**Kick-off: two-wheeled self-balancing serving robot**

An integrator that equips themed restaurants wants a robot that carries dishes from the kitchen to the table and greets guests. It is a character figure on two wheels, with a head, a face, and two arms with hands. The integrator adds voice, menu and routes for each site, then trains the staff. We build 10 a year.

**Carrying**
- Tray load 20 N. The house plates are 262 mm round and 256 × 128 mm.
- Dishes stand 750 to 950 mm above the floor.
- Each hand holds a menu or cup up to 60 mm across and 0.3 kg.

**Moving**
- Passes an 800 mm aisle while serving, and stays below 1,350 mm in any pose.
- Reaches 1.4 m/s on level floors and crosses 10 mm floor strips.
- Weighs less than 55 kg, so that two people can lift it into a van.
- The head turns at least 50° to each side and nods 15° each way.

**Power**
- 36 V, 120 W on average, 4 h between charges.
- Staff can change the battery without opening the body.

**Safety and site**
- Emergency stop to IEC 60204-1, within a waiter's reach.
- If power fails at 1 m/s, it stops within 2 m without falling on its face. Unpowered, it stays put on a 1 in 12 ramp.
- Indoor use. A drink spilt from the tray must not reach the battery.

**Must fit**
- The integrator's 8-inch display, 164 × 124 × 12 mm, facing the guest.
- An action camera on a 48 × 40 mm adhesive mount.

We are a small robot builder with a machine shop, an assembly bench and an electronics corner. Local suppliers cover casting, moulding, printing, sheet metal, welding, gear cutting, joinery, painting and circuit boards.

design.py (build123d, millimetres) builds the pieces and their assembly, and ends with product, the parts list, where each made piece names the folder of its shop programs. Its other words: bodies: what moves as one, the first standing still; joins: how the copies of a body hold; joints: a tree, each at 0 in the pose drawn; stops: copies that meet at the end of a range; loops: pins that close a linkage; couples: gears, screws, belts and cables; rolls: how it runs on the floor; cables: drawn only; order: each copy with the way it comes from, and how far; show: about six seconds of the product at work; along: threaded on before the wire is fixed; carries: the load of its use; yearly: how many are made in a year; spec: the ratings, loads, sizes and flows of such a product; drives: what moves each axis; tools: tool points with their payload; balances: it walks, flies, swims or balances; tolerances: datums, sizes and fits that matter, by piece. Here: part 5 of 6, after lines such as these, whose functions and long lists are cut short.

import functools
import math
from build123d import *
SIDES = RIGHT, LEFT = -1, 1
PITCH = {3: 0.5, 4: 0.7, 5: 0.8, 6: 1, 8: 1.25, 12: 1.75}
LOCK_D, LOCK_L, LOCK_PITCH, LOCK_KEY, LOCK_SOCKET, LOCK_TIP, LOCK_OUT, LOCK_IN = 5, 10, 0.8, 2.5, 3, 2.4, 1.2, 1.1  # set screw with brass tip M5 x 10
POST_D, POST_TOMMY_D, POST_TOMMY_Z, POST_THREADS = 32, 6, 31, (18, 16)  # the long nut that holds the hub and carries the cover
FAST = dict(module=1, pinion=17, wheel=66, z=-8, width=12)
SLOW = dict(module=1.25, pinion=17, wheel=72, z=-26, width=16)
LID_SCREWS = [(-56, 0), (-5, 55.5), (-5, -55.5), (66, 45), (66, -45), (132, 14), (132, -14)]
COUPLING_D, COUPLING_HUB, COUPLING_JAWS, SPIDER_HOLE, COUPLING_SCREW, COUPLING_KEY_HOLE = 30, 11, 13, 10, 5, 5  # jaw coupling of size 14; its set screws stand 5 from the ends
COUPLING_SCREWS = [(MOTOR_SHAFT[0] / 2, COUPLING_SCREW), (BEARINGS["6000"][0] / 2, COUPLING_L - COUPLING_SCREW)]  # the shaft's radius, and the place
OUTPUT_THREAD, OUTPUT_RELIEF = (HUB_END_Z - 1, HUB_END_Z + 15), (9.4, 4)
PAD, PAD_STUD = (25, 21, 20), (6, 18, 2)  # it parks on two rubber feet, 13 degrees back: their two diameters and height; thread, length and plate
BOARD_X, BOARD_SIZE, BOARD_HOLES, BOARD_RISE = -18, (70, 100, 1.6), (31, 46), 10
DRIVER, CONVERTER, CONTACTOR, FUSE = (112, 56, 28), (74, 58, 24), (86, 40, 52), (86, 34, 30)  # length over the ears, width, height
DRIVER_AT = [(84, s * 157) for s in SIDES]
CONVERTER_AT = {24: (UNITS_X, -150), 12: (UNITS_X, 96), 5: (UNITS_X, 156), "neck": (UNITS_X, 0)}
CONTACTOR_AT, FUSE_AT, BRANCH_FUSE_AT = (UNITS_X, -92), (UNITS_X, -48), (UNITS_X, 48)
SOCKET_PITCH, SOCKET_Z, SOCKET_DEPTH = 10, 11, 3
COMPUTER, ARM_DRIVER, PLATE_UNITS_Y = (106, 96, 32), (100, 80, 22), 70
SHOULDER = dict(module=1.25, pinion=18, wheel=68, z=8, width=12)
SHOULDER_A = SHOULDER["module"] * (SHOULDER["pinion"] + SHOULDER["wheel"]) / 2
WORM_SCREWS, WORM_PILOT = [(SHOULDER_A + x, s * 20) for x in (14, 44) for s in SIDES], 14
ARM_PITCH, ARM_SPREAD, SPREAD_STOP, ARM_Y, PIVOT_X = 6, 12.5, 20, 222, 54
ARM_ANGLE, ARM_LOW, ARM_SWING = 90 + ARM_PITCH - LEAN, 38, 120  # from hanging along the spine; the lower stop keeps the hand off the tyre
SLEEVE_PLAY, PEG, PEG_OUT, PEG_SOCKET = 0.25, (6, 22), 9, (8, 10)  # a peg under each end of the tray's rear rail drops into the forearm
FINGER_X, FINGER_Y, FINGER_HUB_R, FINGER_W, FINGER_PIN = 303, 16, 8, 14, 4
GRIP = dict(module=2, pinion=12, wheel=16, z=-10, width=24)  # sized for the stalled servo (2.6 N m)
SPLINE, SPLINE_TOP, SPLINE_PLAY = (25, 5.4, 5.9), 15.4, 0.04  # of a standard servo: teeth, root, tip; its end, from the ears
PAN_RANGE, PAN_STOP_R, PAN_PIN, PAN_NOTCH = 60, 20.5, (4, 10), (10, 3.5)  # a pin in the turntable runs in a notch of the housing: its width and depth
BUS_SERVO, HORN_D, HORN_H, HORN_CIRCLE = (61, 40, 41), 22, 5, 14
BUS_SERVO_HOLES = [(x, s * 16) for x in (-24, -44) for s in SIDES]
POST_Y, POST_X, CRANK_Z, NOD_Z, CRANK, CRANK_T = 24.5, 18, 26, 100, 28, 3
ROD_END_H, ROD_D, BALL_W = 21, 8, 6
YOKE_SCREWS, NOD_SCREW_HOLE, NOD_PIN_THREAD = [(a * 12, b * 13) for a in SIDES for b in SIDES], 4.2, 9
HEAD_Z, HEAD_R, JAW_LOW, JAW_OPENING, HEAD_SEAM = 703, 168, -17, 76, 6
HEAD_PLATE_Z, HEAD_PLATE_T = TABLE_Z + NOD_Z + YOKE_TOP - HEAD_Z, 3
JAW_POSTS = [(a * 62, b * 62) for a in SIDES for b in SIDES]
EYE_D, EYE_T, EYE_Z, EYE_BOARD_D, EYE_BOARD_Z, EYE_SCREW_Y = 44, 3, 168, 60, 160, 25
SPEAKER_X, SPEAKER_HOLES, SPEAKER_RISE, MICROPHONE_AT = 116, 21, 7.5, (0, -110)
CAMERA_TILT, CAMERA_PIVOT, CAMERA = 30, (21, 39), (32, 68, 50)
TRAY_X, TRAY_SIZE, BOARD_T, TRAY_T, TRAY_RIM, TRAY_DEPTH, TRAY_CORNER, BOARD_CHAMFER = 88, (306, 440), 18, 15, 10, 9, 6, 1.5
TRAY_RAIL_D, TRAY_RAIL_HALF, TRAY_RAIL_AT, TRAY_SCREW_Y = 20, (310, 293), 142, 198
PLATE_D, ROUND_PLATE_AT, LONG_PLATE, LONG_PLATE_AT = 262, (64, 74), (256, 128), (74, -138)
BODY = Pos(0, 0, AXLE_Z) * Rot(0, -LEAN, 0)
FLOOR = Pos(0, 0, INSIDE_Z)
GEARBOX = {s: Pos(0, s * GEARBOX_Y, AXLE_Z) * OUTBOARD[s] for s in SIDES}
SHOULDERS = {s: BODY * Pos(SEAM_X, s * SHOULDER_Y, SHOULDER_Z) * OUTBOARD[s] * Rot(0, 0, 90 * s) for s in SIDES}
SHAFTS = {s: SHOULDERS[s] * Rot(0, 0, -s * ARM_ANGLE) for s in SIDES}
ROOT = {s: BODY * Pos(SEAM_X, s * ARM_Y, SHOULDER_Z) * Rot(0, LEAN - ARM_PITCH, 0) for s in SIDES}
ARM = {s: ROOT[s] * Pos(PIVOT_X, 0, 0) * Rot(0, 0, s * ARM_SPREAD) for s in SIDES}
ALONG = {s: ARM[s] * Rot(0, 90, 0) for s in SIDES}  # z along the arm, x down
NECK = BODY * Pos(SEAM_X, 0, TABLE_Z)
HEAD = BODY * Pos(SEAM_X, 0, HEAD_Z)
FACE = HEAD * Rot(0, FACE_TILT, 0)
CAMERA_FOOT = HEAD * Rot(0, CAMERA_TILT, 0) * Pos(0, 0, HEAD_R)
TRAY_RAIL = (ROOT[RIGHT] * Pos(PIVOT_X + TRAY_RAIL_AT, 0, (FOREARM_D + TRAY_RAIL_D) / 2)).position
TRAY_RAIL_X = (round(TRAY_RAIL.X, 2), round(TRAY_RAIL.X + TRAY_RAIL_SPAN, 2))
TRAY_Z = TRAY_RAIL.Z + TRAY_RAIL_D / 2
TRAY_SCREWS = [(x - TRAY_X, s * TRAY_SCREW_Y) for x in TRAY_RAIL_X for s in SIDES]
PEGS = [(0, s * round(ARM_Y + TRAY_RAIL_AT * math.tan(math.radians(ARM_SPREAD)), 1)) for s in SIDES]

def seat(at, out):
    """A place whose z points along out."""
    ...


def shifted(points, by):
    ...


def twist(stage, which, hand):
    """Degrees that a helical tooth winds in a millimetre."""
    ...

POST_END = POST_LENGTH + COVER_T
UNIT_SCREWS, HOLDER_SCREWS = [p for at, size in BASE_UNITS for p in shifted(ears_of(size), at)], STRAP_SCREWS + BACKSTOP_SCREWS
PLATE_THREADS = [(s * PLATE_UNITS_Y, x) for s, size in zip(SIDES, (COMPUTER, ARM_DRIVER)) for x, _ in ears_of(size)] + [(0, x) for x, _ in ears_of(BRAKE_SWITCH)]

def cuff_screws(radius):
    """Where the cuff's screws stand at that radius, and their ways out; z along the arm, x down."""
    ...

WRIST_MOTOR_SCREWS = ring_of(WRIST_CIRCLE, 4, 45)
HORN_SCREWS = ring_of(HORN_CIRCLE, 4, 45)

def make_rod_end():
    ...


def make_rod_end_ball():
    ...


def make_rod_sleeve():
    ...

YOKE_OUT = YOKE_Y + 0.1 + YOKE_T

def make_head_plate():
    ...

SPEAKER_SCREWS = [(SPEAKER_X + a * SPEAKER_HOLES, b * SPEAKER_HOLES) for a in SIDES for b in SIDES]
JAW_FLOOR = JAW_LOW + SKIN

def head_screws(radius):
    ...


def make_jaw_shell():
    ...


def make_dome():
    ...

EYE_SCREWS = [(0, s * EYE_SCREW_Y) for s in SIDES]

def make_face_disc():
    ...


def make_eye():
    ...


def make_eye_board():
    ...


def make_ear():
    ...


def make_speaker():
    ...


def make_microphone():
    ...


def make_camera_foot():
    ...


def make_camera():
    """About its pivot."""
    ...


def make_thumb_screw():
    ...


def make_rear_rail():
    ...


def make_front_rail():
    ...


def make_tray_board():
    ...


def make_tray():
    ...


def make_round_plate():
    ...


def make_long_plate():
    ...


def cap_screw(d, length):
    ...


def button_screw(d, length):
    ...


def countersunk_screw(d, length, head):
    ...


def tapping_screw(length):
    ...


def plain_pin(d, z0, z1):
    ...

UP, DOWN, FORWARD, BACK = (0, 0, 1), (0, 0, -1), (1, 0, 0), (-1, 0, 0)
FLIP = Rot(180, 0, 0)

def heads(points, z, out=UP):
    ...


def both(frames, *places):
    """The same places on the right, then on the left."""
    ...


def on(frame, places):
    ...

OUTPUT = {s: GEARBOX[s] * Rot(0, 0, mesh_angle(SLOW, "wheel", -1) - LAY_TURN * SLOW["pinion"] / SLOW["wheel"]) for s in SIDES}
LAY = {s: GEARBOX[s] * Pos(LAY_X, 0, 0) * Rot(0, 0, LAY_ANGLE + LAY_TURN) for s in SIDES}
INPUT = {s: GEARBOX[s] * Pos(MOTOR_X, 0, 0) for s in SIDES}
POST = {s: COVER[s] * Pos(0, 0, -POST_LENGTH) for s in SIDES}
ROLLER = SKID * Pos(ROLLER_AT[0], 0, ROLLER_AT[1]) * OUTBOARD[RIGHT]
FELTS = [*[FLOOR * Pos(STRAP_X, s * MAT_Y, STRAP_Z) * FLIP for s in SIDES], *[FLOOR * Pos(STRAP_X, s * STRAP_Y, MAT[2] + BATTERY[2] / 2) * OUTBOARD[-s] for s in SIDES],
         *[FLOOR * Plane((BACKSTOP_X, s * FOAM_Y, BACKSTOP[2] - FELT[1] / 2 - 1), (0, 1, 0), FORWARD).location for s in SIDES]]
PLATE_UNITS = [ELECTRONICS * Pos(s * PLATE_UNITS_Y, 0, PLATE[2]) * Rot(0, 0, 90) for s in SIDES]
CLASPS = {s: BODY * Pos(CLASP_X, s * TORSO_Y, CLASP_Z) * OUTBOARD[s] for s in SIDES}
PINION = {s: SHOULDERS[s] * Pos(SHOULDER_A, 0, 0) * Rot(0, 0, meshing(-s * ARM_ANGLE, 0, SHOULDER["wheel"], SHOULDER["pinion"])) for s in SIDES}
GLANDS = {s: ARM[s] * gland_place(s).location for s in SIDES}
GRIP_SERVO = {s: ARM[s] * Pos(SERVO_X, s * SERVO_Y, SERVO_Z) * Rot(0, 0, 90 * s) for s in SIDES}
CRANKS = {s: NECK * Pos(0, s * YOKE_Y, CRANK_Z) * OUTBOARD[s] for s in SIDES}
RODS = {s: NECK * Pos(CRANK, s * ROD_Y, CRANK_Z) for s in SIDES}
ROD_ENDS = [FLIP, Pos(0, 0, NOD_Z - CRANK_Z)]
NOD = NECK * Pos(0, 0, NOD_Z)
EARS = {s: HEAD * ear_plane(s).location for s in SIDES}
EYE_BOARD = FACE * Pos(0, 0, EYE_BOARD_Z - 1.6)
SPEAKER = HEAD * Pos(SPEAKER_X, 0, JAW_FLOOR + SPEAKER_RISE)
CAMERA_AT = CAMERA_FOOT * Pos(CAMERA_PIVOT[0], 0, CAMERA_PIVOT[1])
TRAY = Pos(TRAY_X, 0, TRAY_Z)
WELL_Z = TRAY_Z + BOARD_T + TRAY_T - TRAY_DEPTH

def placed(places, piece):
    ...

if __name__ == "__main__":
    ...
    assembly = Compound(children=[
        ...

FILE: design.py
        *placed([NOD * seat((0, s * YOKE_OUT, 0), (0, s, 0)) for s in SIDES], cap_screw(4, 10)),  # Nod pin screw, thread lock
        *placed(both(RODS, *ROD_ENDS), make_rod_end()),  # Rod end
        *placed(both(RODS, *ROD_ENDS), make_rod_end_ball()),  # Rod end ball
        *placed(both(RODS, Pos(0, 0, ROD_END_H)), make_rod_sleeve()),  # Rod sleeve
        *placed(both(RODS, Pos(0, 0, (NOD_Z - CRANK_Z) / 2 + 25)), plain_pin(3, -50, 0)),  # Push rod
        *placed([RODS[s] * seat((0, s * BALL_W / 2, z), (0, s, 0)) for s in SIDES for z in (0, NOD_Z - CRANK_Z)], cap_screw(3, 10)),  # Rod screw, thread lock

        *placed([HEAD * Pos(0, 0, HEAD_PLATE_Z)], make_head_plate()),  # Head plate
        *placed(on(HEAD, heads(YOKE_SCREWS, HEAD_PLATE_Z + HEAD_PLATE_T)), button_screw(3, 6)),  # Yoke screw, thread lock
        *placed([HEAD], make_jaw_shell()),  # Jaw shell
        *placed(on(HEAD, heads(JAW_POSTS, HEAD_PLATE_Z + HEAD_PLATE_T)), tapping_screw(13)),  # Head plate screw
        *placed([SPEAKER], make_speaker()),  # Loudspeaker
        *placed(on(HEAD, heads(SPEAKER_SCREWS, JAW_FLOOR + SPEAKER_RISE + 1.5)), tapping_screw(9.5)),  # Loudspeaker screw
        *placed([HEAD * Pos(*MICROPHONE_AT, JAW_FLOOR)], make_microphone()),  # Microphone
        *placed([HEAD], make_dome()),  # Dome
        *placed([HEAD * seat(*p) for p in head_screws(HEAD_R - 1.2)], tapping_screw(9.5)),  # Dome screw
        *placed([FACE], make_face_disc()),  # Face disc
        *placed([FACE * Pos(0, 0, EYE_Z)], make_eye()),  # Eye
        *placed([EYE_BOARD], make_eye_board()),  # Eye board
        *placed(on(EYE_BOARD, heads(EYE_SCREWS, 0, DOWN)), tapping_screw(9.5)),  # Eye board screw
        *placed(both(EARS, Pos()), make_ear()),  # Ear
        *placed(both(EARS, Pos(0, 0, -5) * FLIP), tapping_screw(13)),  # Ear screw
        *placed([CAMERA_FOOT], make_camera_foot()),  # Camera foot
        *placed([CAMERA_AT], make_camera()),  # Camera
        *placed([CAMERA_AT * seat((0, -8, 0), (0, -1, 0))], make_thumb_screw()),  # Thumb screw

        *placed([Pos(TRAY_RAIL_X[0], 0, TRAY_RAIL.Z)], make_rear_rail()),  # Rear rail
        *placed([Pos(TRAY_RAIL_X[0], y, TRAY_Z - TRAY_RAIL_D - PEG_OUT) for _, y in PEGS], plain_pin(PEG[0], 0, PEG[1])),  # Tray peg
        *placed([Pos(TRAY_RAIL_X[1], 0, TRAY_RAIL.Z)], make_front_rail()),  # Front rail
        *placed([TRAY], make_tray_board()),  # Tray board
        *placed(on(TRAY, heads(TRAY_SCREWS, BOARD_T)), countersunk_screw(4, 30, 8)),  # Rail screw
        *placed([TRAY * Pos(0, 0, BOARD_T)], make_tray()),  # Tray
        *placed([Pos(*ROUND_PLATE_AT, WELL_Z)], make_round_plate()),  # Round plate
        *placed([Pos(*LONG_PLATE_AT, WELL_Z)], make_long_plate()),  # Long plate
    ])


# ---------------------------------------------------------------- Product
NAME = {RIGHT: "right", LEFT: "left"}
LOCKED = ("Gearbox screw", "Motor screw", "Coupling screw", "Wheel screw", "Roller screw", "Tie screw", "Frame screw", "Bracket screw", "Plate screw", "Front shell screw", "Rear shell screw",
          "Shoulder motor screw", "Shaft screw", "Sleeve bolt", "Flange screw", "Wrist motor screw", "Set screw", "Palm screw", "Pinion screw", "Pan servo screw", "Turntable screw", "Pan housing screw",
          "Post screw", "Crank screw", "Nod pin screw", "Rod screw", "Yoke screw")  # they turn, shake or are short


def full(name):
    return f"{name}, thread lock" if name in LOCKED else name


def folder(name):
    return name.lower().replace(" ", "_")


def made(material, finish, *names):
    return {name: {"folder": folder(name), "material": material, "finish": finish} for name in names}


def standard(size, *names, **more):
    return {full(name): {"bought": size, **more} for name in names}


def unit(name, what, material, finish, grams, threads=None, **more):
    return {name: {"bought": what, "material": material, "finish": finish, "grams": grams, **({"threads": threads} if threads else {}), **more}}


def threads(d, points, z0, z1, male=False, pitch=None):
    return [{"male": male, "d": d, "pitch": pitch or PITCH[d], "from": [x, y, z0], "to": [x, y, z1]} for x, y in points]


def every(name, count=2):
    return [f"{full(name)}-{k + 1}" for k in range(count)]


def of(s, name, count=1):
    """The copies on one side, of a piece that has count on each."""
    return every(name, 2 * count)[count:] if s == LEFT else every(name, count)


def one(s, name):
    return of(s, name)[0]


def handed(s, name):
    return f"{NAME[s].capitalize()} {name}-1"


def point(frame, *at):
    return [round(v, 3) for v in (frame * Pos(*(at or (0, 0, 0)))).position]


def way(frame, along):
    return [round(v, 6) for v in (frame * Pos(along)).position - frame.position]


MIDDLE = [(0, 0)]
WHITE, IVORY, BLUE, BLACK = "white paint", "#e4e2d8 paint", "#a9cfe0 paint", "black paint"
ALUMINIUM, SHEET, GEAR_STEEL = "aluminium 6061-T6", "aluminium 5052-H32", "alloy steel 42CrMo4"
WHEEL_UNIT = "wheel 12 x 2.15, cast rim with tubeless tyre 90/70-12"
WHEEL_MOTOR = "brushless motor 36 V 350 W, 80 frame, 1.1 N m, 3000 rpm, Hall sensors and encoder 4096 counts, shaft 14 x 30 with flat"
WORM_MOTOR = "worm gear motor 24 V 35 W, 100:1, 30 rpm, 4.5 N m, self-locking, shaft 10 mm with key"
WRIST_GEAR_MOTOR = "planetary gear motor 32 mm, 24 V, 20 rpm, 1.2 N m, with encoder and power-off brake"
GRIP_UNIT = "hobby servo standard 65 g, digital, 270 deg, 3.2 N m"
FOOT_UNIT = "rubber foot with stud 25 x 20, M6 x 18, 26 kg"
NECK_UNIT = "bus servo 12 V, metal gears 200:1, 6 N m, absolute encoder 12 bit, horn and idler"
ENCODER_UNIT = "absolute magnetic encoder kit, 12 bit"
STOP_UNIT = "latching emergency stop button, mushroom head 40, hole 22, two NC contacts 10 A"
LOCK_UNIT = "set screw with brass tip M5 x 10, socket 2.5"
ROD_END_UNIT = "female rod end M3, right-hand, bore 3, 2.4 kN"

pieces = {
    **made(SHEET, "dark grey paint", "Pan", "Hatch", "Side plate", "Skid"),
    **made(SHEET, "aluminium", "Deck", "Battery strap", "Battery stop", "Right foot", "Left foot", "Shell rail", "Shell stay", "Neck shelf", "Electronics plate", "Yoke", "Crank", "Head plate"),
    **made(ALUMINIUM, "aluminium", "Gear case", "Gear lid", "Wheel hub", "Cover post", "Shoulder plate", "Shoulder housing", "Pan housing", "Pan spacer", "Turntable", "Hub washer", "Motor flange"),
    **made("stainless steel 303", "stainless steel", "Roller pin"), **made("stainless steel 304", "stainless steel", "Drag plate"),
    **made("aluminium 7075-T6", "aluminium", "Arm hub", "Grip pinion"),
    **made(ALUMINIUM, "black anodised aluminium", "Knuckle", "Rod sleeve"),
    **made(ALUMINIUM, WHITE, "Cuff", "Wrist shaft"),
    **made("aluminium 6063-T6", "aluminium", "Spine", "Crossbar", "Arm tube"),
    **made(GEAR_STEEL, "steel", "Output shaft", "Output gear", "Lay shaft", "Lay gear", "Input shaft", "Shoulder shaft", "Shoulder gear", "Shoulder pinion"),
    **made("steel C45", "steel", "Gear spacer", "Output spacer", "Seal sleeve", "Nod pin"),
    **made("steel C45", "blackened steel", "Centre ring"),
    **made("mild steel S235", BLACK, "Trim weight"),
    **made("acetal (POM)", "black plastic", "Roller"),
    **made("card", "grey card", "Gasket"),
    **made("ABS", "white plastic", "Wheel cover"),
    **made("acrylic", "#bfe8c4 plastic", "Eye"),
    **made("PA12", IVORY, "Front shell", "Rear shell", "Back lid", "Dome", "Jaw shell"),
    **made("PA12", WHITE, "Right hood", "Left hood", "Right palm", "Left palm", "Palm lid", "Right finger", "Left finger", "Right thumb", "Left thumb"),
    **made("PA12", BLUE, "Right cap", "Left cap", "Face disc"),
    **made("PA12", BLACK, "Right forearm", "Left forearm", "Right plug cover", "Left plug cover", "Ear", "Clasp"),
    **made("PA12", WHITE, "Neck post"),
    **made("PA12", "#8f8472 paint", "Side vent"),
    **made("ABS", "dark grey plastic", "Type plate", "Splash cover"),
    **made("PA12", "white plastic", "Cable clamp"),
    **made("FR4", "green", "Balance board", "Eye board"),
    **made("plywood", "beech", "Tray board", "Tray"),
    **made("mahogany", "mahogany", "Rear rail", "Front rail"),
    **standard("ISO7380 M3x6", "Crank screw", "Yoke screw"), **standard("ISO7380 M3x8", "Nod servo screw"), **standard("ISO7380 M3x10", "Cuff screw", "Palm screw", "Wrist motor screw"),
    **standard("ISO7380 M3x14", "Pan servo screw"),
    **standard("ISO7380 M4x6", "Hatch screw"), **standard("ISO7380 M4x8", "Rear shell screw"), **standard("ISO7380 M4x10", "Hood screw"), **standard("ISO7380 M4x20", "Trim screw"),
    **standard("ISO7380 M4x12", "Floor screw", "Wall screw", "Deck screw", "Shaft screw"), **standard("ISO7380 M5x10", "Tube screw"), **standard("ISO7380 M5x50", "Sleeve bolt"),
    **standard("ISO7380 M5x12", "Roller screw"), **standard("ISO7380 M6x20", "Gearbox screw"), **standard("ISO7380 M6x30", "Frame screw"), **standard("ISO7380 M8x16", "Centre screw", finish="zinc steel"),
    **standard("ISO4762 M3x6", "Board screw", "Plate screw"), **standard("ISO4762 M3x8", "Turntable screw", "Pan housing screw"),
    **standard("ISO4762 M3x10", "Unit screw", "Encoder screw", "Flange screw", "Rod screw"), **standard("ISO4762 M3x25", "Cable clamp screw"), **standard("ISO4762 M3x45", "Pinion screw"),
    **standard("ISO4762 M4x10", "Post screw", "Nod pin screw"), **standard("ISO4762 M4x12", "Cap screw"), **standard("ISO4762 M4x16", "Shoulder motor screw"),
    **standard("ISO4762 M4x25", "Housing screw"), **standard("ISO4762 M5x16", "Lid screw", "Motor screw"), **standard("ISO4762 M5x20", "Crossbar screw"), **standard("ISO4762 M6x60", "Spine bolt"),
    **standard("ISO4762 M6x65", "Pivot bolt", finish="blackened steel"), **standard("ISO4762 M8x16", "Wheel screw"), **standard("ISO4762 M8x20", "Foot bolt"), **standard("ISO4762 M8x45", "Tie screw"),
    **standard("ISO10642 M4x10", "Bracket screw"), **standard("ISO7045 M5x20", "Front shell screw"), **standard("WOOD 4x30", "Rail screw"),
    **standard("ISO4026 M4x8", "Set screw"), **standard("ISO4026 M4x6", "Coupling screw"), **standard("ROD M3x50", "Push rod"),
    **standard("TAPPING 2.9x9.5", "Clasp screw", "Display screw", "Pack screw", "Plug cover screw", "Palm lid screw", "Grip servo screw", "Loudspeaker screw", "Dome screw", "Eye board screw"),
    **standard("TAPPING 2.9x13", "Back lid screw", "Head plate screw", "Ear screw"),
    **standard("ISO10511 M3", "Unit nut"), **standard("ISO7040 M5", "Skid nut"), **standard("ISO7040 M6", "Lock nut"), **standard("ISO7040 M8", "Foot nut"), **standard("ISO4032 M5", "Sleeve nut"),
    **standard("STUD M5x12", "Skid stud"), **standard("CLINCH M4", "Hatch nut"),
    **standard("ISO2338 5x16", "Lid dowel"), **standard("ISO2338 4x16", "Housing dowel", "Wrist stop pin"), **standard("ISO2338 4x90", "Finger pin"),
    **standard("FOOT 8x2.2", "Nod bumper", material="rubber", finish="black rubber"), **standard("ISO2338 4x10", "Pan stop pin"), **standard("ISO2338 6x22", "Tray peg"),
    **standard("BEARING 6204", "Output bearing inner", "Output bearing outer"), **standard("BEARING 6000", "Input bearing inner", "Input bearing outer"),
    **standard("BEARING 6001", "Lay bearing inner", "Lay bearing outer", "Shoulder bearing inner", "Shoulder bearing outer"),
    **standard("BEARING 6805", "Wrist bearing inner", "Wrist bearing outer", "Pan bearing inner", "Pan bearing outer"),
    **unit("Output key", "parallel key DIN6885 A 6 x 6 x 14, steel C45", "steel C45", "steel", 3.6),
    **unit("Hub key", "parallel key DIN6885 A 6 x 6 x 28, steel C45", "steel C45", "steel", 7.5),
    **unit("Lay key", "parallel key DIN6885 A 4 x 4 x 10, steel C45", "steel C45", "steel", 1.1),
    **unit("Shoulder key", "parallel key DIN6885 B 4 x 4 x 12, steel 42CrMo4", GEAR_STEEL, "steel", 1.5),
    **unit("Arm key", "parallel key DIN6885 A 4 x 4 x 20, steel 42CrMo4", GEAR_STEEL, "steel", 2.4),
    **unit("Stop pin", "hardened dowel pin 6 m6 x 24, steel, ISO 8734", "bearing steel 100Cr6", "steel", 5.3),
    **unit("Post lock screw", LOCK_UNIT, "steel, 45H", "black steel", 0.92, threads(LOCK_D, MIDDLE, LOCK_OUT, LOCK_L, True)), **unit("Post lock tip", LOCK_UNIT, "brass", "brass", 0.088),
    **unit("Battery mat", "self-adhesive EPDM strip 100 x 24 x 12", "rubber", "black rubber", 33),
    **unit("Battery felt", "self-adhesive felt pad 46 x 20 x 2", "felt", "dark grey felt", 0.5),
    **unit("Roller tyre", "polyurethane sleeve 40 x 30 x 50, 80 Shore A", "polyurethane rubber", "black rubber", 33),
    **unit("Drag spring", "disc spring DIN 2093 C, 20 x 10.2 x 0.5, 254 N", "spring steel 51CrV4", "phosphated, dark grey", 0.91, flexible=True),
    **unit("Roller circlip", "shaft circlip DIN 471 10 x 1, groove 9.6 x 1.1", "spring steel", "blackened spring steel", 0.427, flexible=True),
    **unit("Foam pad", "self-adhesive EPDM foam pad 60 x 25 x 5", "foam", "black rubber", 1),
    **unit("Hood strip", "EPDM joining strip, H section 14 wide, for 2.5 mm panels", "rubber", "black rubber", 6, flexible=True),
    **unit("Grip pad", "self-adhesive silicone pad 44 x 14 x 1", "silicone", "white rubber", 0.7),
    **unit("Parking foot", FOOT_UNIT, "rubber", "black rubber", 9), **unit("Parking foot stud", FOOT_UNIT, "zinc steel", "zinc steel", 9.86, threads(PAD_STUD[0], MIDDLE, 0, PAD_STUD[1], True)),
    **unit("Cable gland", "push-in cable gland, plain spigot 12, for cables of 4 to 7", "pa6", "black plastic", 4),
    **unit("Servo mount", "snap-in rubber grommet, hole 9, bore 6, panel 4", "rubber", "black rubber", 0.6, flexible=True),
    **unit("Mount sleeve", "aluminium round spacer M3 x 8, plain, outside 6", "aluminium", "aluminium", 0.44),
    **unit("Mount washer", "large or penny washer ISO7093 M3, 9 x 0.8, zinc steel", "zinc steel", "zinc steel", 0.35),
    **unit("Rear shell washer", "thick washer DIN7349 M4, 12 x 1.6, zinc steel", "zinc steel", "zinc steel", 1.2),
    **unit("Front shell washer", "thick washer DIN7349 M5, 15 x 2, zinc steel", "zinc steel", "zinc steel", 2.4),
    **unit("Output wave washer", "wave spring washer for bearing 6204, 46.6 x 39.2 x 0.6, 90 N", "spring steel", "bright steel", 2.35, flexible=True),  # 3.9 high when free
    **unit("Lay wave washer", "wave spring washer for bearing 6001, 27.6 x 23 x 0.3, 40 N", "spring steel", "bright steel", 0.43, flexible=True),
    **unit("Standoff", "hexagon standoff M3 x 10, brass", "brass", "brass", 1.6, threads(3, MIDDLE, 0, BOARD_RISE)),
    **unit("Shaft seal", "rotary shaft seal 25 x 40 x 7, type A, nbr", "rubber", "black rubber", 12),
    **unit("Grommet", "snap-in rubber grommet, hole 30, bore 24, panel 5", "rubber", "black rubber", 5, flexible=True),
    **unit("Stop buffer", "rubber buffer sleeve 9 x 6 x 12", "rubber", "black rubber", 0.6),
    **unit("Friction washer", "fibre friction washer 6.4 x 20 x 0.5", "phenolic", "black plastic", 0.2),
    **unit("Clamp knob", "ball knob 20, M6 insert", "bakelite", "black plastic", 7, threads(6, MIDDLE, 0, -13)),
    **unit("Nod bush", "flanged plain bush 8 x 10 x 10, flange 15, plastic", "filled pa6 with solid lubricant", "dark grey plastic", 0.5),
    **unit("Rim", WHEEL_UNIT, "aluminium", "dark grey paint", 1400), **unit("Tyre", WHEEL_UNIT, "rubber", "black rubber", 1800),
    **unit("Coupling", "elastomer jaw coupling size 14, 30 x 35, bores 10 and 14, 7.5 N m", "aluminium", "aluminium", 48,
           [{"male": False, "d": 4, "pitch": PITCH[4], "from": [COUPLING_D / 2, 0, z], "to": [r, 0, z]} for r, z in COUPLING_SCREWS]),
    **unit("Wheel motor", WHEEL_MOTOR, "aluminium and steel", BLACK, 1700), **unit("Wheel motor shaft", WHEEL_MOTOR, "steel", "steel", 58),
    **unit("Shoulder motor", WORM_MOTOR, "zinc alloy", "zinc alloy", 620, threads(4, shifted(WORM_SCREWS, (-SHOULDER_A, 0)), 0, -9)), **unit("Shoulder motor shaft", WORM_MOTOR, "steel", "steel", 35),
    **unit("Encoder reader", ENCODER_UNIT, "pa6", "black plastic", 14), **unit("Encoder magnet", ENCODER_UNIT, "steel", "nickel", 7),
    **unit("Wrist motor", WRIST_GEAR_MOTOR, "steel", "zinc steel", 270, threads(3, WRIST_MOTOR_SCREWS, 0, -7)), **unit("Wrist motor shaft", WRIST_GEAR_MOTOR, "steel", "steel", 11),
    **unit("Grip servo", GRIP_UNIT, "pa6, glass-filled", "black plastic", 63.8), **unit("Grip servo output", GRIP_UNIT, "brass", "brass", 1.2, threads(3, MIDDLE, SPLINE_TOP, 10.6)),
    **unit("Neck servo", NECK_UNIT, "pa6, glass-filled", "#d8d8d8 plastic", 125, threads(3, BUS_SERVO_HOLES, 0, -6) + threads(3, BUS_SERVO_HOLES, -BUS_SERVO[2], 6 - BUS_SERVO[2])),
    **unit("Neck servo horn", NECK_UNIT, "aluminium", "aluminium", 14, threads(3, HORN_SCREWS, HORN_H, 0.2) + threads(3, HORN_SCREWS, -BUS_SERVO[2] - HORN_H, -BUS_SERVO[2] - 0.2)),
    **unit("Rod end", ROD_END_UNIT, "zinc steel", "zinc steel", 4.5, threads(3, MIDDLE, -ROD_END_H, 10 - ROD_END_H)), **unit("Rod end ball", ROD_END_UNIT, "bearing steel", "chrome", 1.5),
    **unit("Battery", "lithium-ion battery 36 V 15 Ah in a hard case, with protection board, its on-off input and thermistor, sunk sockets, and a charge port of its own with blocking diode and 5 A fuse",
           "cells in a case of ABS V0", "black plastic", 3100),
    **unit("Wheel driver", "brushless motor driver 36 V 20 A, CAN, Hall and encoder inputs", "aluminium", "black anodised aluminium", 210),
    **unit("Converter 24 V", "DC converter 36 V to 24 V 8 A", "aluminium", "aluminium", 120), **unit("Converter 12 V", "DC converter 36 V to 12 V 5 A", "aluminium", "aluminium", 120),
    **unit("Converter 5 V", "DC converter 36 V to 5 V 10 A", "aluminium", "aluminium", 120), **unit("Neck converter", "DC converter 36 V to 12 V 10 A", "aluminium", "aluminium", 120),
    **unit("Contactor", "DC contactor 48 V 100 A with precharge relay and mirror contact, coil 12 V 3 W", "pbt", "black plastic", 190),
    **unit("Fuse", "fuse block 58 V with return bus and two fuses: 60 A and 5 A", "pa6", "black plastic", 70),
    **unit("Branch fuse", "fuse block 58 V with return bus and four fuses: 25 A, 25 A, 10 A and 7.5 A", "pa6", "black plastic", 70),
    **unit("Charge socket", "GX16 panel socket, 4 pins, 5 A", "zinc alloy", "nickel", 12, threads(16, MIDDLE, 0, -10, True, 1)),
    **unit("Main switch", "latching push switch 16 mm, 48 V 10 A", "stainless steel", "stainless steel", 18, threads(16, MIDDLE, 0, -10, True, 1)),
    **unit("Panel nut", "panel nut M16 x 1", "brass", "nickel", 3, threads(16, MIDDLE, 0, 3, pitch=1)),
    **unit("Computer", "single-board computer 5 V 10 W in a finned case, with CAN and servo bus", "aluminium", "black anodised aluminium", 190),
    **unit("Arm driver", "four-channel DC motor driver 24 V 4 x 5 A, encoder inputs, a running signal for each channel, two servo outputs with their own 6 V 5 A regulator, CAN", "aluminium", "#b02020 paint", 110),
    **unit("Brake switch", "two-channel MOSFET switch module 24 V 2 x 2 A, normally off, with clamp diodes for brake coils", "pa6", "black plastic", 22),
    **unit("Amplifier", "audio amplifier 12 V 10 W with microphone input", "aluminium", "aluminium", 45), **unit("Radio", "radio link 2.4 GHz, 5 V, with built-in aerial", "abs", "black plastic", 22),
    **unit("Display", "display module 8 inch, 5 V 3 W", "glass and steel", "#2c2c34 plastic", 240),
    **unit("Stop button", STOP_UNIT, "pa6", "red plastic", 28, threads(22, MIDDLE, -13, -0.5, True, 1.5)), **unit("Stop button nut", STOP_UNIT, "pa6", "grey plastic", 4, threads(22, MIDDLE, -9, -3, pitch=1.5)),
    **unit("Stop button contacts", STOP_UNIT, "pa6", "grey plastic", 28),
    **unit("Loudspeaker", "full-range loudspeaker 52 x 52, 4 ohm, 5 W", "steel and ferrite", "zinc steel", 70), **unit("Microphone", "electret microphone capsule 9.7 x 6.7", "aluminium", "aluminium", 1),
    **unit("Camera", "action camera in its case, with its own cell", "pc", "#3a3632 plastic", 150),
    **unit("Camera foot", "curved adhesive camera mount with three-prong clevis and M5 nut", "pc", "black plastic", 20,
           [{"male": False, "d": 5, "pitch": 0.8, "from": [CAMERA_PIVOT[0], 4.7, CAMERA_PIVOT[1]], "to": [CAMERA_PIVOT[0], 8, CAMERA_PIVOT[1]]}]),
    **unit("Thumb screw", "camera thumb screw M5", "stainless steel and pc", "black plastic", 7, threads(5, MIDDLE, -8, -16, True)),
    **unit("Round plate", "dinner plate 262 mm", "porcelain", "white plastic", 600, prop=True), **unit("Long plate", "serving plate 256 x 128 mm", "porcelain", "white plastic", 380, prop=True),
}
pieces["Output shaft"]["threads"] = threads(12, MIDDLE, OUTPUT_THREAD[0] + OUTPUT_RELIEF[1], OUTPUT_THREAD[1], True)

pieces["Cover post"]["threads"] = threads(12, MIDDLE, 0, POST_THREADS[0]) + threads(8, MIDDLE, POST_END, POST_END - POST_THREADS[1])


def shoulder_spacers(s):
    return every("Gear spacer", 6)[2:4] if s == RIGHT else every("Gear spacer", 6)[4:]


def several(s, **counts):
    return [copy for name, count in counts.items() for copy in of(s, name.replace("_", " "), count)]


bodies, joins, joints, couples, loops, stops, drives = {"frame": ["Pan-1"]}, [], [], [], [], [], []


def hinge(name, parent, frame, axis, copies, limits=None, **more):
    bodies[name] = copies
    joints.append({"name": name, "type": "hinge", "on": parent, "moves": name, "at": point(frame), "axis": way(frame, axis), **({"range": limits} if limits else {}), **more})


def press(host, *copies):
    joins.extend([copy, host, "press"] for copy in copies)


hinge("neck pan", "frame", NECK, UP, ["Turntable-1", "Neck servo horn-1", "Neck servo-2", "Neck post-1", *every("Pan bearing inner"), *every("Turntable screw", 4), *every("Post screw", 4),
                                      *every("Nod servo screw", 8), *every("Nod bush"), *every("Nod bumper"), "Pan stop pin-1"], [-PAN_RANGE, PAN_RANGE])
stops += [{"joint": "neck pan", "at": s * PAN_RANGE, "between": ["Pan stop pin-1", "Pan housing-1"]} for s in SIDES]
hinge("roller", "frame", ROLLER, UP, ["Roller-1", "Roller tyre-1"], holds_by=["Drag plate-1", "Roller-1"])
hinge("neck nod", "neck pan", NOD, (0, 1, 0), [
    "Yoke-1", "Nod pin-1", *every("Nod pin screw"), *every("Rod end ball", 4)[1::2], *every("Rod screw", 4)[1::2], "Head plate-1", *every("Yoke screw", 4), "Jaw shell-1", *every("Head plate screw", 4),
    "Loudspeaker-1", *every("Loudspeaker screw", 4), "Microphone-1", "Dome-1", *every("Dome screw", 4), "Face disc-1", "Eye-1", "Eye board-1", *every("Eye board screw"), *every("Ear"), *every("Ear screw"),
    "Camera foot-1", "Camera-1", "Thumb screw-1"], [-20, 20])
hinge("nod crank", "neck pan", NECK * Pos(0, 0, CRANK_Z), (0, 1, 0), ["Neck servo horn-2", *every("Crank"), *every("Crank screw", 8), *every("Rod end ball", 4)[::2], *every("Rod screw", 4)[::2]])
drives += [{"joint": "neck pan", "by": ["Neck servo-1", "Neck servo horn-1"], "rated": 2, "peak": 6, "speed": 90},
           {"joint": "neck nod", "by": ["Neck servo-2", "Neck servo horn-2"], "rated": 2, "peak": 6, "speed": 60}]
press("Turntable-1", *every("Pan bearing inner"), "Pan stop pin-1")
joins += [[ring, "Pan housing-1", "glue"] for ring in every("Pan bearing outer")]  # retaining compound
press("Neck post-1", *every("Nod bush"))
press("Roller-1", "Roller tyre-1")
press("Pan-1", *every("Skid stud", 4), *every("Hatch nut", 4))
joins += [[copy, host, "glue"] for name, host in (("Foam pad", "Trim weight-1"), ("Battery mat", "Pan-1"), ("Nod bumper", "Neck post-1"), ("Tray peg", "Rear rail-1")) for copy in every(name)]
joins += [[felt, "Battery strap-1" if k < 4 else "Battery stop-1", "glue"] for k, felt in enumerate(every("Battery felt", len(FELTS)))]
joins += [[mount, "Neck shelf-1", "snap"] for mount in every("Servo mount")]
joins += [[copy, "Rear shell-1", "glue"] for copy in (*every("Side vent"), "Type plate-1")]
joins += [["Face disc-1", "Dome-1", "glue"], ["Eye-1", "Face disc-1", "glue"], ["Camera foot-1", "Dome-1", "glue"], ["Microphone-1", "Jaw shell-1", "glue"], ["Grommet-1", "Deck-1", "snap"],
          ["Tray-1", "Tray board-1", "glue"], ["Round plate-1", "Tray-1", "rests"], ["Long plate-1", "Tray-1", "rests"]]

for s in SIDES:
    side, lateral = NAME[s], (0, 0, s)
    wheel, lay, rotor, shoulder, pinion, spread, wrist, grip, thumb, servo = (f"{side} {n}" for n in (
        "wheel", "lay shaft", "wheel rotor", "shoulder", "shoulder pinion", "spread", "wrist", "gripper", "thumb", "grip pinion"))
    hinge(wheel, "frame", GEARBOX[s], lateral, several(s, Output_shaft=1, Output_gear=1, Output_key=1, Output_spacer=1, Output_bearing_inner=2, Seal_sleeve=1, Hub_key=1, Wheel_hub=1, Cover_post=1,
                                                      Post_lock_screw=1, Post_lock_tip=1, Rim=1, Tyre=1, Wheel_screw=4, Wheel_cover=1, Centre_ring=1, Centre_screw=1))
    hinge(lay, "frame", LAY[s], lateral, several(s, Lay_shaft=1, Lay_gear=1, Lay_key=1, Gear_spacer=1, Lay_bearing_inner=2))
    hinge(rotor, "frame", INPUT[s], lateral, several(s, Input_shaft=1, Input_bearing_inner=2, Coupling=1, Coupling_screw=2, Wheel_motor_shaft=1))
    hinge(shoulder, "frame", ROOT[s], (0, -1, 0), [*several(s, Shoulder_shaft=1, Shoulder_bearing_inner=2, Shoulder_gear=1, Shoulder_key=1, Arm_key=1, Encoder_magnet=1, Shaft_screw=2, Arm_hub=1, Hub_washer=1,
                                                            Cap_screw=2, Pivot_bolt=1, Clamp_knob=1, Friction_washer=2), *shoulder_spacers(s), handed(s, "cap")],
          [ARM_LOW - ARM_ANGLE, ARM_LOW + ARM_SWING - ARM_ANGLE])
    hinge(pinion, "frame", PINION[s], (0, 0, -s), several(s, Shoulder_pinion=1, Shoulder_motor_shaft=1))
    hinge(spread, shoulder, ARM[s], (0, 0, s), [*several(s, Knuckle=1, Arm_tube=1, Tube_screw=2, Plug_cover_screw=2, Sleeve_bolt=1, Sleeve_nut=1, Cuff=1, Cuff_screw=2, Wrist_stop_pin=1, Motor_flange=1, Flange_screw=4,
                                                         Wrist_motor=1, Wrist_motor_screw=4, Wrist_bearing_outer=2), handed(s, "forearm"), handed(s, "plug cover")],
          [-SPREAD_STOP - ARM_SPREAD, SPREAD_STOP - ARM_SPREAD], holds_by=[of(s, "Friction washer", 2)[0], one(s, "Knuckle")])
    hinge(wrist, spread, ARM[s], (-s, 0, 0), [*several(s, Wrist_shaft=1, Wrist_motor_shaft=1, Wrist_bearing_inner=2, Set_screw=1, Palm_screw=4, Palm_lid=1, Palm_lid_screw=2, Grip_servo=1, Grip_servo_screw=4, Finger_pin=2),
                                              handed(s, "palm"), one(s, "Cable gland")], [-90, 90])
    hinge(grip, wrist, ARM[s] * Pos(FINGER_X, s * FINGER_Y, 0), (0, 0, s), [handed(s, "finger"), *of(s, "Grip pad", 3)[:2]], [-7.5, 17])
    hinge(thumb, wrist, ARM[s] * Pos(FINGER_X, -s * FINGER_Y, 0), (0, 0, s), [handed(s, "thumb"), of(s, "Grip pad", 3)[2]])
    hinge(servo, wrist, GRIP_SERVO[s], (0, 0, s), several(s, Grip_pinion=1, Grip_servo_output=1, Pinion_screw=1))
    hinge(f"{side} push rod", "nod crank", RODS[s], (0, 1, 0), several(s, Rod_end=2, Rod_sleeve=1, Push_rod=1))
    loops.append({"between": [f"{side} push rod", "neck nod"], "at": point(RODS[s], 0, 0, NOD_Z - CRANK_Z), "axis": [0, 1, 0]})
    stops += [{"joint": spread, "at": end - ARM_SPREAD, "between": several(s, Knuckle=1, Arm_hub=1)} for end in (-SPREAD_STOP, SPREAD_STOP)]
    stops += [{"joint": wrist, "at": end, "between": several(s, Wrist_shaft=1, Wrist_stop_pin=1)} for end in (-90, 90)]
    couples += [{"follows": lay, "drive": wheel, "ratio": -SLOW["wheel"] / SLOW["pinion"], "between": several(s, Lay_shaft=1, Output_gear=1)},
                {"follows": rotor, "drive": lay, "ratio": -FAST["wheel"] / FAST["pinion"], "between": several(s, Input_shaft=1, Lay_gear=1)},
                {"follows": pinion, "drive": shoulder, "ratio": -SHOULDER["wheel"] / SHOULDER["pinion"], "between": several(s, Shoulder_pinion=1, Shoulder_gear=1)},
                {"follows": thumb, "drive": grip, "ratio": -1, "between": [handed(s, "thumb"), handed(s, "finger")]},
                {"follows": servo, "drive": grip, "ratio": -GRIP["wheel"] / GRIP["pinion"], "between": [one(s, "Grip pinion"), handed(s, "finger")]}]
    drives += [{"joint": wheel, "by": several(s, Wheel_motor=1, Wheel_motor_shaft=1), "rated": 16, "peak": 30, "speed": 420},
               {"joint": shoulder, "by": several(s, Shoulder_motor=1, Shoulder_motor_shaft=1), "rated": 16, "peak": 24, "speed": 45, "brake": True},
               {"joint": wrist, "by": several(s, Wrist_motor=1, Wrist_motor_shaft=1), "rated": 1.2, "peak": 3, "speed": 90, "brake": True},
               {"joint": grip, "by": several(s, Grip_servo=1, Grip_servo_output=1), "rated": 1.4, "peak": 3, "speed": 60}]
    for shaft in ("Output", "Lay", "Input", "Shoulder", "Wrist"):
        press(one(s, f"{shaft} shaft"), *of(s, f"{shaft} bearing inner", 2))
    joins += [[ring, one(s, "Cuff"), "glue"] for ring in of(s, "Wrist bearing outer", 2)] + [[of(s, "Shoulder bearing outer", 2)[1], one(s, "Shoulder housing"), "glue"]]  # retaining compound
    joins += [[of(s, f"{shaft} bearing outer", 2)[1], one(s, "Gear lid"), "glue"] for shaft in ("Output", "Lay", "Input")]  # likewise
    joins += [[pad, handed(s, host), "glue"] for pad, host in zip(of(s, "Grip pad", 3), ("finger", "finger", "thumb"))]
    joins += [[one(s, "Splash cover"), one(s, "Side plate"), "glue"], [one(s, "Cable gland"), handed(s, "palm"), "glue"]]
    press(one(s, "Cuff"), one(s, "Wrist stop pin"))
    for shaft in ("Output", "Lay", "Shoulder"):
        press(one(s, f"{shaft} shaft"), one(s, f"{shaft} gear"))
    press(one(s, "Gear case"), *of(s, "Lid dowel", 2))
    press(one(s, "Gear lid"), one(s, "Shaft seal"))
    press(one(s, "Shoulder plate"), *of(s, "Housing dowel", 2))
    press(one(s, "Shoulder housing"), one(s, "Stop pin"))
    press(one(s, "Stop pin"), one(s, "Stop buffer"))

bodies["tray"] = ["Rear rail-1", *every("Tray peg"), "Front rail-1", "Tray board-1", *every("Rail screw", 4), "Tray-1", "Round plate-1", "Long plate-1"]
joints.append({"name": "tray off", "type": "slide", "on": "left shoulder", "moves": "tray", "at": point(TRAY), "axis": [0, 0, 1], "range": [0, 80], "loose": True})


# ---- Order of assembly
def put(copies, frame=None, along=UP, travel=40):
    copies = [copies] if isinstance(copies, str) else copies
    return {"put": copies} if frame is None else {"put": copies, "from": way(frame, along), "travel": travel}


def group(name, *stages):
    return {"group": name, "steps": list(stages)}


def ring_pair(s, name, k):
    return [of(s, f"{name} bearing {ring}", 2)[k] for ring in ("inner", "outer")]


WORLD = Pos()


def gearbox_steps(s):
    n, g = NAME[s], GEARBOX[s]
    return [
        group(f"{n} output", put(one(s, "Output shaft")), put(one(s, "Output key"), OUTPUT[s], FORWARD, 10), put(one(s, "Output gear"), g, DOWN, 45), put(one(s, "Output spacer"), g, DOWN, 25),
              put(ring_pair(s, "Output", 0), g, DOWN, 20), put(ring_pair(s, "Output", 1), g, UP, 85)),
        group(f"{n} lay", put(one(s, "Lay shaft")), put(one(s, "Lay key"), LAY[s], FORWARD, 10), put(one(s, "Lay gear"), g, UP, 30), put(one(s, "Gear spacer"), g, UP, 15),
              put(ring_pair(s, "Lay", 0), g, DOWN, 15), put(ring_pair(s, "Lay", 1), g, UP, 15)),
        group(f"{n} input", put(one(s, "Input shaft")), put(ring_pair(s, "Input", 1), g, UP, 15)),
        group(f"{n} pair", put(f"@{n} output"), put(f"@{n} lay", g, FORWARD, 60)),  # one in each hand
        group(f"{n} drive", put(one(s, "Gear case")), put(of(s, "Lid dowel", 2), g, UP, 15), put(several(s, Gasket=1, Output_wave_washer=1, Lay_wave_washer=1), g, UP, 60), put(f"@{n} pair", g, UP, 70),
              {**put(f"@{n} input", g, UP, 55), "lead": round(360 / twist(FAST, "pinion", -1), 1), "at": point(INPUT[s])},  # it winds into mesh along its helix
              put(one(s, "Gear lid"), g, UP, 90), put(of(s, "Lid screw", len(LID_SCREWS)), g, UP, 30),
              put(ring_pair(s, "Input", 0), g, DOWN, 65),  # the shaft stands on a punch in the lid's backing hole, so that no ball takes the press's force
              put(one(s, "Shaft seal"), g, UP, 70), put(one(s, "Seal sleeve"), g, UP, 70),
              put(one(s, "Coupling"), g, DOWN, 60), put(several(s, Wheel_motor=1, Wheel_motor_shaft=1), g, DOWN, 35), put(of(s, "Motor screw", 4), g, DOWN, 20),
              put(of(s, "Coupling screw", 2), g, FORWARD, 45), put(one(s, "Side plate"), g, UP, 70), put(of(s, "Gearbox screw", 4), g, UP, 25))]


def wheel_steps(s):
    g = GEARBOX[s]
    return [put(one(s, "Hub key"), OUTPUT[s], FORWARD, 10), put(one(s, "Wheel hub"), g, UP, 60), put(one(s, "Cover post"), g, UP, 25), put(several(s, Post_lock_screw=1, Post_lock_tip=1), POST[s], (0, 1, 0), 15),
            put(several(s, Rim=1, Tyre=1), g, UP, 100), put(of(s, "Wheel screw", 4), g, UP, 25), put(one(s, "Wheel cover"), g, UP, 15), put(one(s, "Centre ring"), g, UP, 10), put(one(s, "Centre screw"), g, UP, 25)]


def shoulder_steps(s):
    n, f, (inner, outer) = NAME[s], SHOULDERS[s], shoulder_spacers(s)
    return [
        group(f"{n} shoulder housing", put(one(s, "Shoulder housing")), put(one(s, "Stop pin"), f, UP, 30), put(one(s, "Stop buffer"), f, DOWN, 20), put(ring_pair(s, "Shoulder", 1), f, DOWN, 30),
              put(one(s, "Shoulder shaft"), f, UP, 40), put(outer, f, DOWN, 30), put(one(s, "Shoulder key"), SHAFTS[s], FORWARD, 6), put(one(s, "Shoulder gear"), f, DOWN, 30), put(inner, f, DOWN, 15)),
        group(f"{n} shoulder plate", put(one(s, "Shoulder plate")), put(of(s, "Housing dowel", 2), f, UP, 20), put(several(s, Shoulder_motor=1, Shoulder_motor_shaft=1), f, DOWN, 30),
              put(of(s, "Shoulder motor screw", 4), f, UP, 20), put(one(s, "Shoulder pinion"), f, UP, 20), put(f"@{n} shoulder housing", f, UP, 30), put(of(s, "Housing screw", 4), f, UP, 40),
              put(ring_pair(s, "Shoulder", 0), f, DOWN, 15), put(one(s, "Encoder magnet"), f, DOWN, 10), put(of(s, "Shaft screw", 2)[0], f, DOWN, 15),
              put(one(s, "Encoder reader"), f, DOWN, 20), put(of(s, "Encoder screw", 2), f, DOWN, 15)),
        put(f"@{n} shoulder plate", f, UP, 60), put(of(s, "Crossbar screw", 4), f, UP, 25)]


def arm_steps(s):
    n, a, f = NAME[s], ARM[s], SHOULDERS[s]
    cuff = [put(copy, ALONG[s], out, 15) for copy, (_, out) in zip(of(s, "Cuff screw", 2), cuff_screws(0))]
    return [
        group(f"{n} fingers", put(handed(s, "finger")), put(of(s, "Grip pad", 3)[:2], a, (0, -s, 0), 5), put(handed(s, "thumb"), a, (0, -s, 0), 20), put(of(s, "Grip pad", 3)[2], a, (0, s, 0), 5)),
        group(f"{n} wrist shaft", put(one(s, "Wrist shaft")), put(ring_pair(s, "Wrist", 1), a, BACK, 40), put(ring_pair(s, "Wrist", 0), a, BACK, 30)),
        group(f"{n} wrist motor", put(several(s, Wrist_motor=1, Wrist_motor_shaft=1)), put(one(s, "Motor flange"), a, FORWARD, 30), put(of(s, "Wrist motor screw", 4), a, FORWARD, 15)),
        group(f"{n} palm", put(handed(s, "palm")), put(one(s, "Cable gland"), GLANDS[s], UP, 10)),
        group(f"{n} hand", put(one(s, "Cuff")), put(one(s, "Wrist stop pin"), a, DOWN, 20), put(f"@{n} wrist shaft", a, FORWARD, 40),
              put(f"@{n} wrist motor", a, BACK, 30), put(of(s, "Flange screw", 4), a, BACK, 15), put(one(s, "Set screw"), a, UP, 30),
              put(f"@{n} palm", a, FORWARD, 40), put(of(s, "Palm screw", 4), a, FORWARD, 15), put(several(s, Grip_servo=1, Grip_servo_output=1), a, FORWARD, 60),
              put(of(s, "Grip servo screw", 4), a, UP, 15), put(one(s, "Grip pinion"), a, UP, 50), put(one(s, "Pinion screw"), a, UP, 50), put(f"@{n} fingers", a, UP, 90),
              put(of(s, "Finger pin", 2), a, UP, 95), put(one(s, "Palm lid"), a, UP, 15), put(of(s, "Palm lid screw", 2), a, UP, 15)),
        group(f"{n} arm", put(one(s, "Knuckle")), put(one(s, "Arm tube"), a, FORWARD, 40), put(of(s, "Tube screw", 2), a, DOWN, 15), put(handed(s, "forearm"), a, FORWARD, 30),
              put(one(s, "Sleeve bolt"), a, UP, 60), put(one(s, "Sleeve nut"), a, DOWN, 15), put(f"@{n} hand", a, FORWARD, 110), *cuff,
              put(handed(s, "plug cover"), a, (0, -s, 0), 15), put(of(s, "Plug cover screw", 2), a, (0, -s, 0), 15)),
        put(one(s, "Arm key"), SHAFTS[s], FORWARD, 10), put(one(s, "Arm hub"), f, UP, 30), put(one(s, "Hub washer"), f, UP, 10), put(of(s, "Shaft screw", 2)[1], f, UP, 15),
        put(f"@{n} arm", ROOT[s], FORWARD, 40), put(of(s, "Friction washer", 2), ROOT[s], (0, s, 0), 30), put(one(s, "Pivot bolt"), a, UP, 70), put(one(s, "Clamp knob"), a, DOWN, 15),
        put(handed(s, "cap"), f, UP, 80), put(of(s, "Cap screw", 2), a, DOWN, 30)]


# The gears are greased before the lids go on, and the cables plugged before the covers close; the list leaves both out
UNIT_COUNT = len(UNIT_SCREWS + HOLDER_SCREWS)
order = [
    put("Pan-1"), put(every("Skid stud", 4), WORLD, UP, 15), put(every("Hatch nut", 4), WORLD, FORWARD, 10), put(every("Battery mat"), WORLD, UP, 180),
    group("strap", put("Battery strap-1"), *[put(copy, place, UP, 10) for copy, place in zip(every("Battery felt", 4), FELTS)]),
    group("stop", put("Battery stop-1"), put(every("Battery felt", 6)[4:], WORLD, FORWARD, 10)), put("@strap", WORLD, UP, 180), put("@stop", WORLD, UP, 180),
    put([*every("Wheel driver"), "Converter 24 V-1", "Converter 12 V-1", "Converter 5 V-1", "Neck converter-1", "Contactor-1", "Fuse-1", "Branch fuse-1"], WORLD, UP, 180),
    put(every("Unit screw", UNIT_COUNT), WORLD, UP, 15), put(every("Unit nut", UNIT_COUNT), WORLD, DOWN, 10),
    put(every("Standoff", 4), WORLD, UP, 20), put(every("Board screw", 4), WORLD, DOWN, 10), put("Balance board-1", WORLD, UP, 180), put(every("Board screw", 8)[4:], WORLD, UP, 10),
    put(["Charge socket-1", "Main switch-1"], WORLD, BACK, 35), put(every("Panel nut"), WORLD, FORWARD, 35),
    group("tread", put("Roller-1"), put("Roller tyre-1", ROLLER, UP, 60)),
    group("roller", put("Roller pin-1"), put("@tread", ROLLER, DOWN, 70), *[put(copy, ROLLER, DOWN, 15) for copy in ("Drag plate-1", *every("Drag spring"), "Drag plate-2", "Roller circlip-1")]),
    group("skid", put("Skid-1"), put(every("Parking foot") + every("Parking foot stud"), WORLD, DOWN, 25), put(every("Lock nut"), WORLD, UP, 20),
          put("@roller", WORLD, DOWN, 40), *[put(one(s, "Roller screw"), ROLLER, (0, 0, s), 15) for s in SIDES]),
    put("@skid", WORLD, DOWN, 15), put(every("Skid nut", 4), WORLD, DOWN, 15),
    *[step for s in SIDES for step in (*gearbox_steps(s), put(f"@{NAME[s]} drive", GEARBOX[s], UP, 200), put(one(s, "Splash cover"), GEARBOX[s], UP, 60))],
    put(every("Floor screw", 6), WORLD, DOWN, 15), put(every("Wall screw", 4), WORLD, BACK, 15),
    group("mast", put("Spine-1"), *[put(handed(s, "foot"), WORLD, (0, s, 0), 10) for s in SIDES], put(every("Spine bolt"), WORLD, (0, -1, 0), 65), put(every("Lock nut", 4)[2:], WORLD, (0, 1, 0), 15),
          put("Deck-1", WORLD, DOWN, 10), put(every("Foot bolt", 4), WORLD, UP, 25), put(every("Foot nut", 4), WORLD, DOWN, 15), put("Grommet-1", WORLD, UP, 15)),
    put("@mast", WORLD, UP, 30), put(every("Deck screw", 8), WORLD, UP, 15), put("Hatch-1", WORLD, BACK, 10), put(every("Hatch screw", 4), WORLD, BACK, 10),
    group("hood", put("Right hood-1"), put("Hood strip-1", WORLD, (0, 1, 0), 15)), put("@hood", WORLD, (0, -1, 0), 210), put("Left hood-1", WORLD, (0, 1, 0), 200),
    *[put(of(s, "Hood screw", 2), WORLD, (0, s, 0), 15) for s in SIDES],
    put("Crossbar-1", BODY, UP, 10), put("Tie screw, thread lock-1", BODY, UP, 60), put("Neck shelf-1", BODY, BACK, 10), put(every("Frame screw", 3), BODY, BACK, 35),
    put("Electronics plate-1", BODY, BACK, 20), put(every("Frame screw", 5)[3:], BODY, BACK, 35),
    *[step for k, s in enumerate(SIDES) for step in (put(every("Shell stay", 4)[k::2], BODY, BACK, 80), put([every("Bracket screw", 8)[2 * k + n] for n in (0, 1, 4, 5)], WORLD, (0, s, 0), 15))],
    put("Shell rail-1", BODY, FORWARD, 10), put(every("Bracket screw", 10)[8:], BODY, FORWARD, 15),
    put(["Computer-1", "Arm driver-1", "Brake switch-1"], BODY, BACK, 40), put(every("Plate screw", len(PLATE_THREADS)), BODY, BACK, 10),
    *[put(copy, BODY, BACK, 30) for copy in (*every("Cable clamp"), "Cable clamp screw-1")],
    put(every("Servo mount"), BODY, UP, 10), put(every("Mount sleeve"), BODY, UP, 10), put("Pan housing-1", BODY, UP, 15), put(every("Pan housing screw", 4), BODY, UP, 15),
    group("turntable", put("Turntable-1"), put("Pan stop pin-1", BODY, UP, 15), put(["Pan bearing inner-2", "Pan bearing outer-2"], BODY, DOWN, 35), put("Pan spacer-1", BODY, DOWN, 30),
          put(["Pan bearing inner-1", "Pan bearing outer-1"], BODY, DOWN, 15)),
    put("@turntable", BODY, UP, 45), put(["Neck servo-1", "Neck servo horn-1"], BODY, DOWN, 20), put(every("Turntable screw", 4), BODY, UP, 45),
    put(every("Mount washer"), BODY, UP, 10), put(every("Pan servo screw"), BODY, UP, 20),
    *[step for s in SIDES for step in shoulder_steps(s)],
    group("chest", put("Front shell-1"), put("Display-1", BODY, BACK, 20), put(every("Display screw", 4), BODY, BACK, 15)),
    put("@chest", BODY, FORWARD, 200), put(every("Front shell washer"), BODY, FORWARD, 30), put(every("Front shell screw"), BODY, FORWARD, 45),
    put("Rear shell-1", BODY, BACK, 150), put(every("Rear shell washer", 4), BODY, BACK, 10), put(every("Rear shell screw", 4), BODY, BACK, 15),
    put(["Amplifier-1", "Radio-1"], BODY, BACK, 50), put(every("Pack screw", 4), BODY, BACK, 15),
    group("back", put("Back lid-1"), put("Stop button-1", BODY, BACK, 20), put("Stop button nut-1", BODY, FORWARD, 20), put("Stop button contacts-1", BODY, FORWARD, 10)),
    put("@back", BODY, BACK, 70), put(every("Back lid screw", 4), BODY, BACK, 35),
    *[step for s in SIDES for step in (put(several(s, Clasp=1, Side_vent=1), CLASPS[s], UP, 10), put(of(s, "Clasp screw", 2), CLASPS[s], UP, 15))],
    put("Type plate-1", CLASPS[RIGHT], UP, 10),
    put("Neck post-1", BODY, UP, 10), put(every("Nod bumper"), BODY, UP, 10), put(every("Post screw", 4), BODY, UP, 15), put(["Neck servo-2", "Neck servo horn-2"], BODY, BACK, 75),
    *[step for s in SIDES for step in (put(of(s, "Nod servo screw", 4), CRANKS[s], UP, 12), put(one(s, "Crank"), CRANKS[s], UP, 10), put(of(s, "Crank screw", 4), CRANKS[s], UP, 10),
                                       put(one(s, "Nod bush"), CRANKS[s], UP, 15))],
    put("Nod pin-1", WORLD, (0, 1, 0), 60), put("Yoke-1", BODY, UP, 35), *[put(one(s, "Nod pin screw"), CRANKS[s], UP, 15) for s in SIDES],
    *[step for s in SIDES for step in (
        group(f"{NAME[s]} rod", put(one(s, "Push rod")), put(one(s, "Rod sleeve"), BODY, UP, 50),
              *[put([of(s, "Rod end", 2)[k], of(s, "Rod end ball", 2)[k]], BODY, along, 15) for k, along in enumerate((DOWN, UP))]),
        put(f"@{NAME[s]} rod", CRANKS[s], UP, 10), put(of(s, "Rod screw", 2), CRANKS[s], UP, 15))],
    group("jaw", put("Jaw shell-1"), put(["Loudspeaker-1", "Microphone-1"], BODY, UP, 40), put(every("Loudspeaker screw", 4), BODY, UP, 15), put("Head plate-1", BODY, UP, 10), put(every("Head plate screw", 4), BODY, UP, 20)),
    put("@jaw", BODY, UP, 70), put(every("Yoke screw", 4), BODY, UP, 10),
    group("dome", put("Dome-1"), put("Face disc-1", FACE, UP, 30), put("Eye-1", FACE, UP, 10), put("Eye board-1", FACE, DOWN, 20), put(every("Eye board screw"), FACE, DOWN, 15),
          *[step for s in SIDES for step in (put(one(s, "Ear"), EARS[s], UP, 15), put(one(s, "Ear screw"), EARS[s], DOWN, 20))],
          put("Camera foot-1", CAMERA_FOOT, UP, 10), put("Camera-1", CAMERA_FOOT, UP, 25), put("Thumb screw-1", WORLD, (0, -1, 0), 20)),
    put("@dome", BODY, UP, 60), *[put(copy, HEAD, tuple(out), 15) for copy, (_, out) in zip(every("Dome screw", 4), head_screws(0))],
    *[step for s in SIDES for step in (*arm_steps(s), *wheel_steps(s))],
    put("Battery-1", WORLD, FORWARD, 130),  # last, as it is changed: it slides in through the door, and is plugged there
    group("door", put("Trim weight-1"), put(every("Foam pad"), WORLD, BACK, 10)), put("@door", WORLD, FORWARD, 20), put(every("Trim screw", 4), WORLD, FORWARD, 25),
    group("tray", put("Tray board-1"), put(["Rear rail-1", "Front rail-1"], WORLD, DOWN, 10), put(every("Tray peg"), WORLD, DOWN, 15), put(every("Rail screw", 4), WORLD, UP, 35), put("Tray-1", WORLD, UP, 10),
          put(["Round plate-1", "Long plate-1"], WORLD, UP, 15)),
    put("@tray", WORLD, UP, 30),
]


def via(body, frame, *corners):
    return [(body, (frame * Pos(corner)).position) for corner in corners]


def plug(body, frame, at, out):
    return body, frame * seat(at, out)


def socket(frame, size, slot, end=0):
    """One of the sockets of a boxed unit: in its top, or in an end."""
    if end:
        return plug("frame", frame, (end * (size[0] / 2 - 10 - SOCKET_DEPTH), slot * SOCKET_PITCH, SOCKET_Z), (end, 0, 0))
    return plug("frame", frame, (slot * SOCKET_PITCH, 0, size[2] - SOCKET_DEPTH), UP)


def cable(d, finish, first, way_between, last):
    """Leaves both plugs straight, and takes each corner in a bend of a little over three diameters."""
    radius, through = 3.3 * d, []
    stub = lambda body, place: [(body, (place * Pos(0, 0, z)).position) for z in (0, radius + 4)]
    corners = stub(*first) + way_between + stub(*last)[::-1]
    headings = [(b - a).normalized() for (_, a), (_, b) in zip(corners, corners[1:])]
    for (body, corner), before, after in zip(corners[1:], headings, headings[1:]):
        reach = radius * math.tan(math.radians(before.get_angle(after)) / 2)
        through += [(body, corner - before * reach, before), (body, corner + after * reach, after)] if reach > 1 else [(body, corner, before)]
    through = [(*corners[0], headings[0]), *through, (*corners[-1], headings[-1])]
    return {"d": d, "finish": f"{finish} rubber", "through": [[body, [round(v, 1) for v in at], [round(v, 3) for v in along]] for body, at, along in through]}


def second_core(first, finish):
    """The return core, laid beside the first."""
    return {**first, "finish": f"{finish} rubber", "through": [[body, [x, round(y + first["d"] + 1, 1), z], along] for body, (x, y, z), along in first["through"]]}


def service_loop(middle, d, start, end, pitch):
    """The corners of a turn about y, from the angle start to end; it moves sideways by pitch in a turn."""
    return [Vector(middle) + Vector(d / 2, pitch * (a - start) / 360, 0).rotate(Axis.Y, -a) for a in range(start, end + 1, 45)]


base = functools.partial(via, "frame", WORLD)
torso = functools.partial(via, "frame", BODY)
head = functools.partial(via, "neck nod", HEAD)
fuse = functools.partial(socket, FLOOR * Pos(FUSE_AT), FUSE)
branch = functools.partial(socket, FLOOR * Pos(BRANCH_FUSE_AT), FUSE)
contactor = functools.partial(socket, FLOOR * Pos(CONTACTOR_AT), CONTACTOR)
converter = {volts: functools.partial(socket, FLOOR * Pos(at), CONVERTER) for volts, at in CONVERTER_AT.items()}
wheel_driver = {s: functools.partial(socket, FLOOR * Pos(at), DRIVER, end=-1) for s, at in zip(SIDES, DRIVER_AT)}
computer, arm_driver = [functools.partial(socket, place, size) for place, size in zip(PLATE_UNITS, (COMPUTER, ARM_DRIVER))]
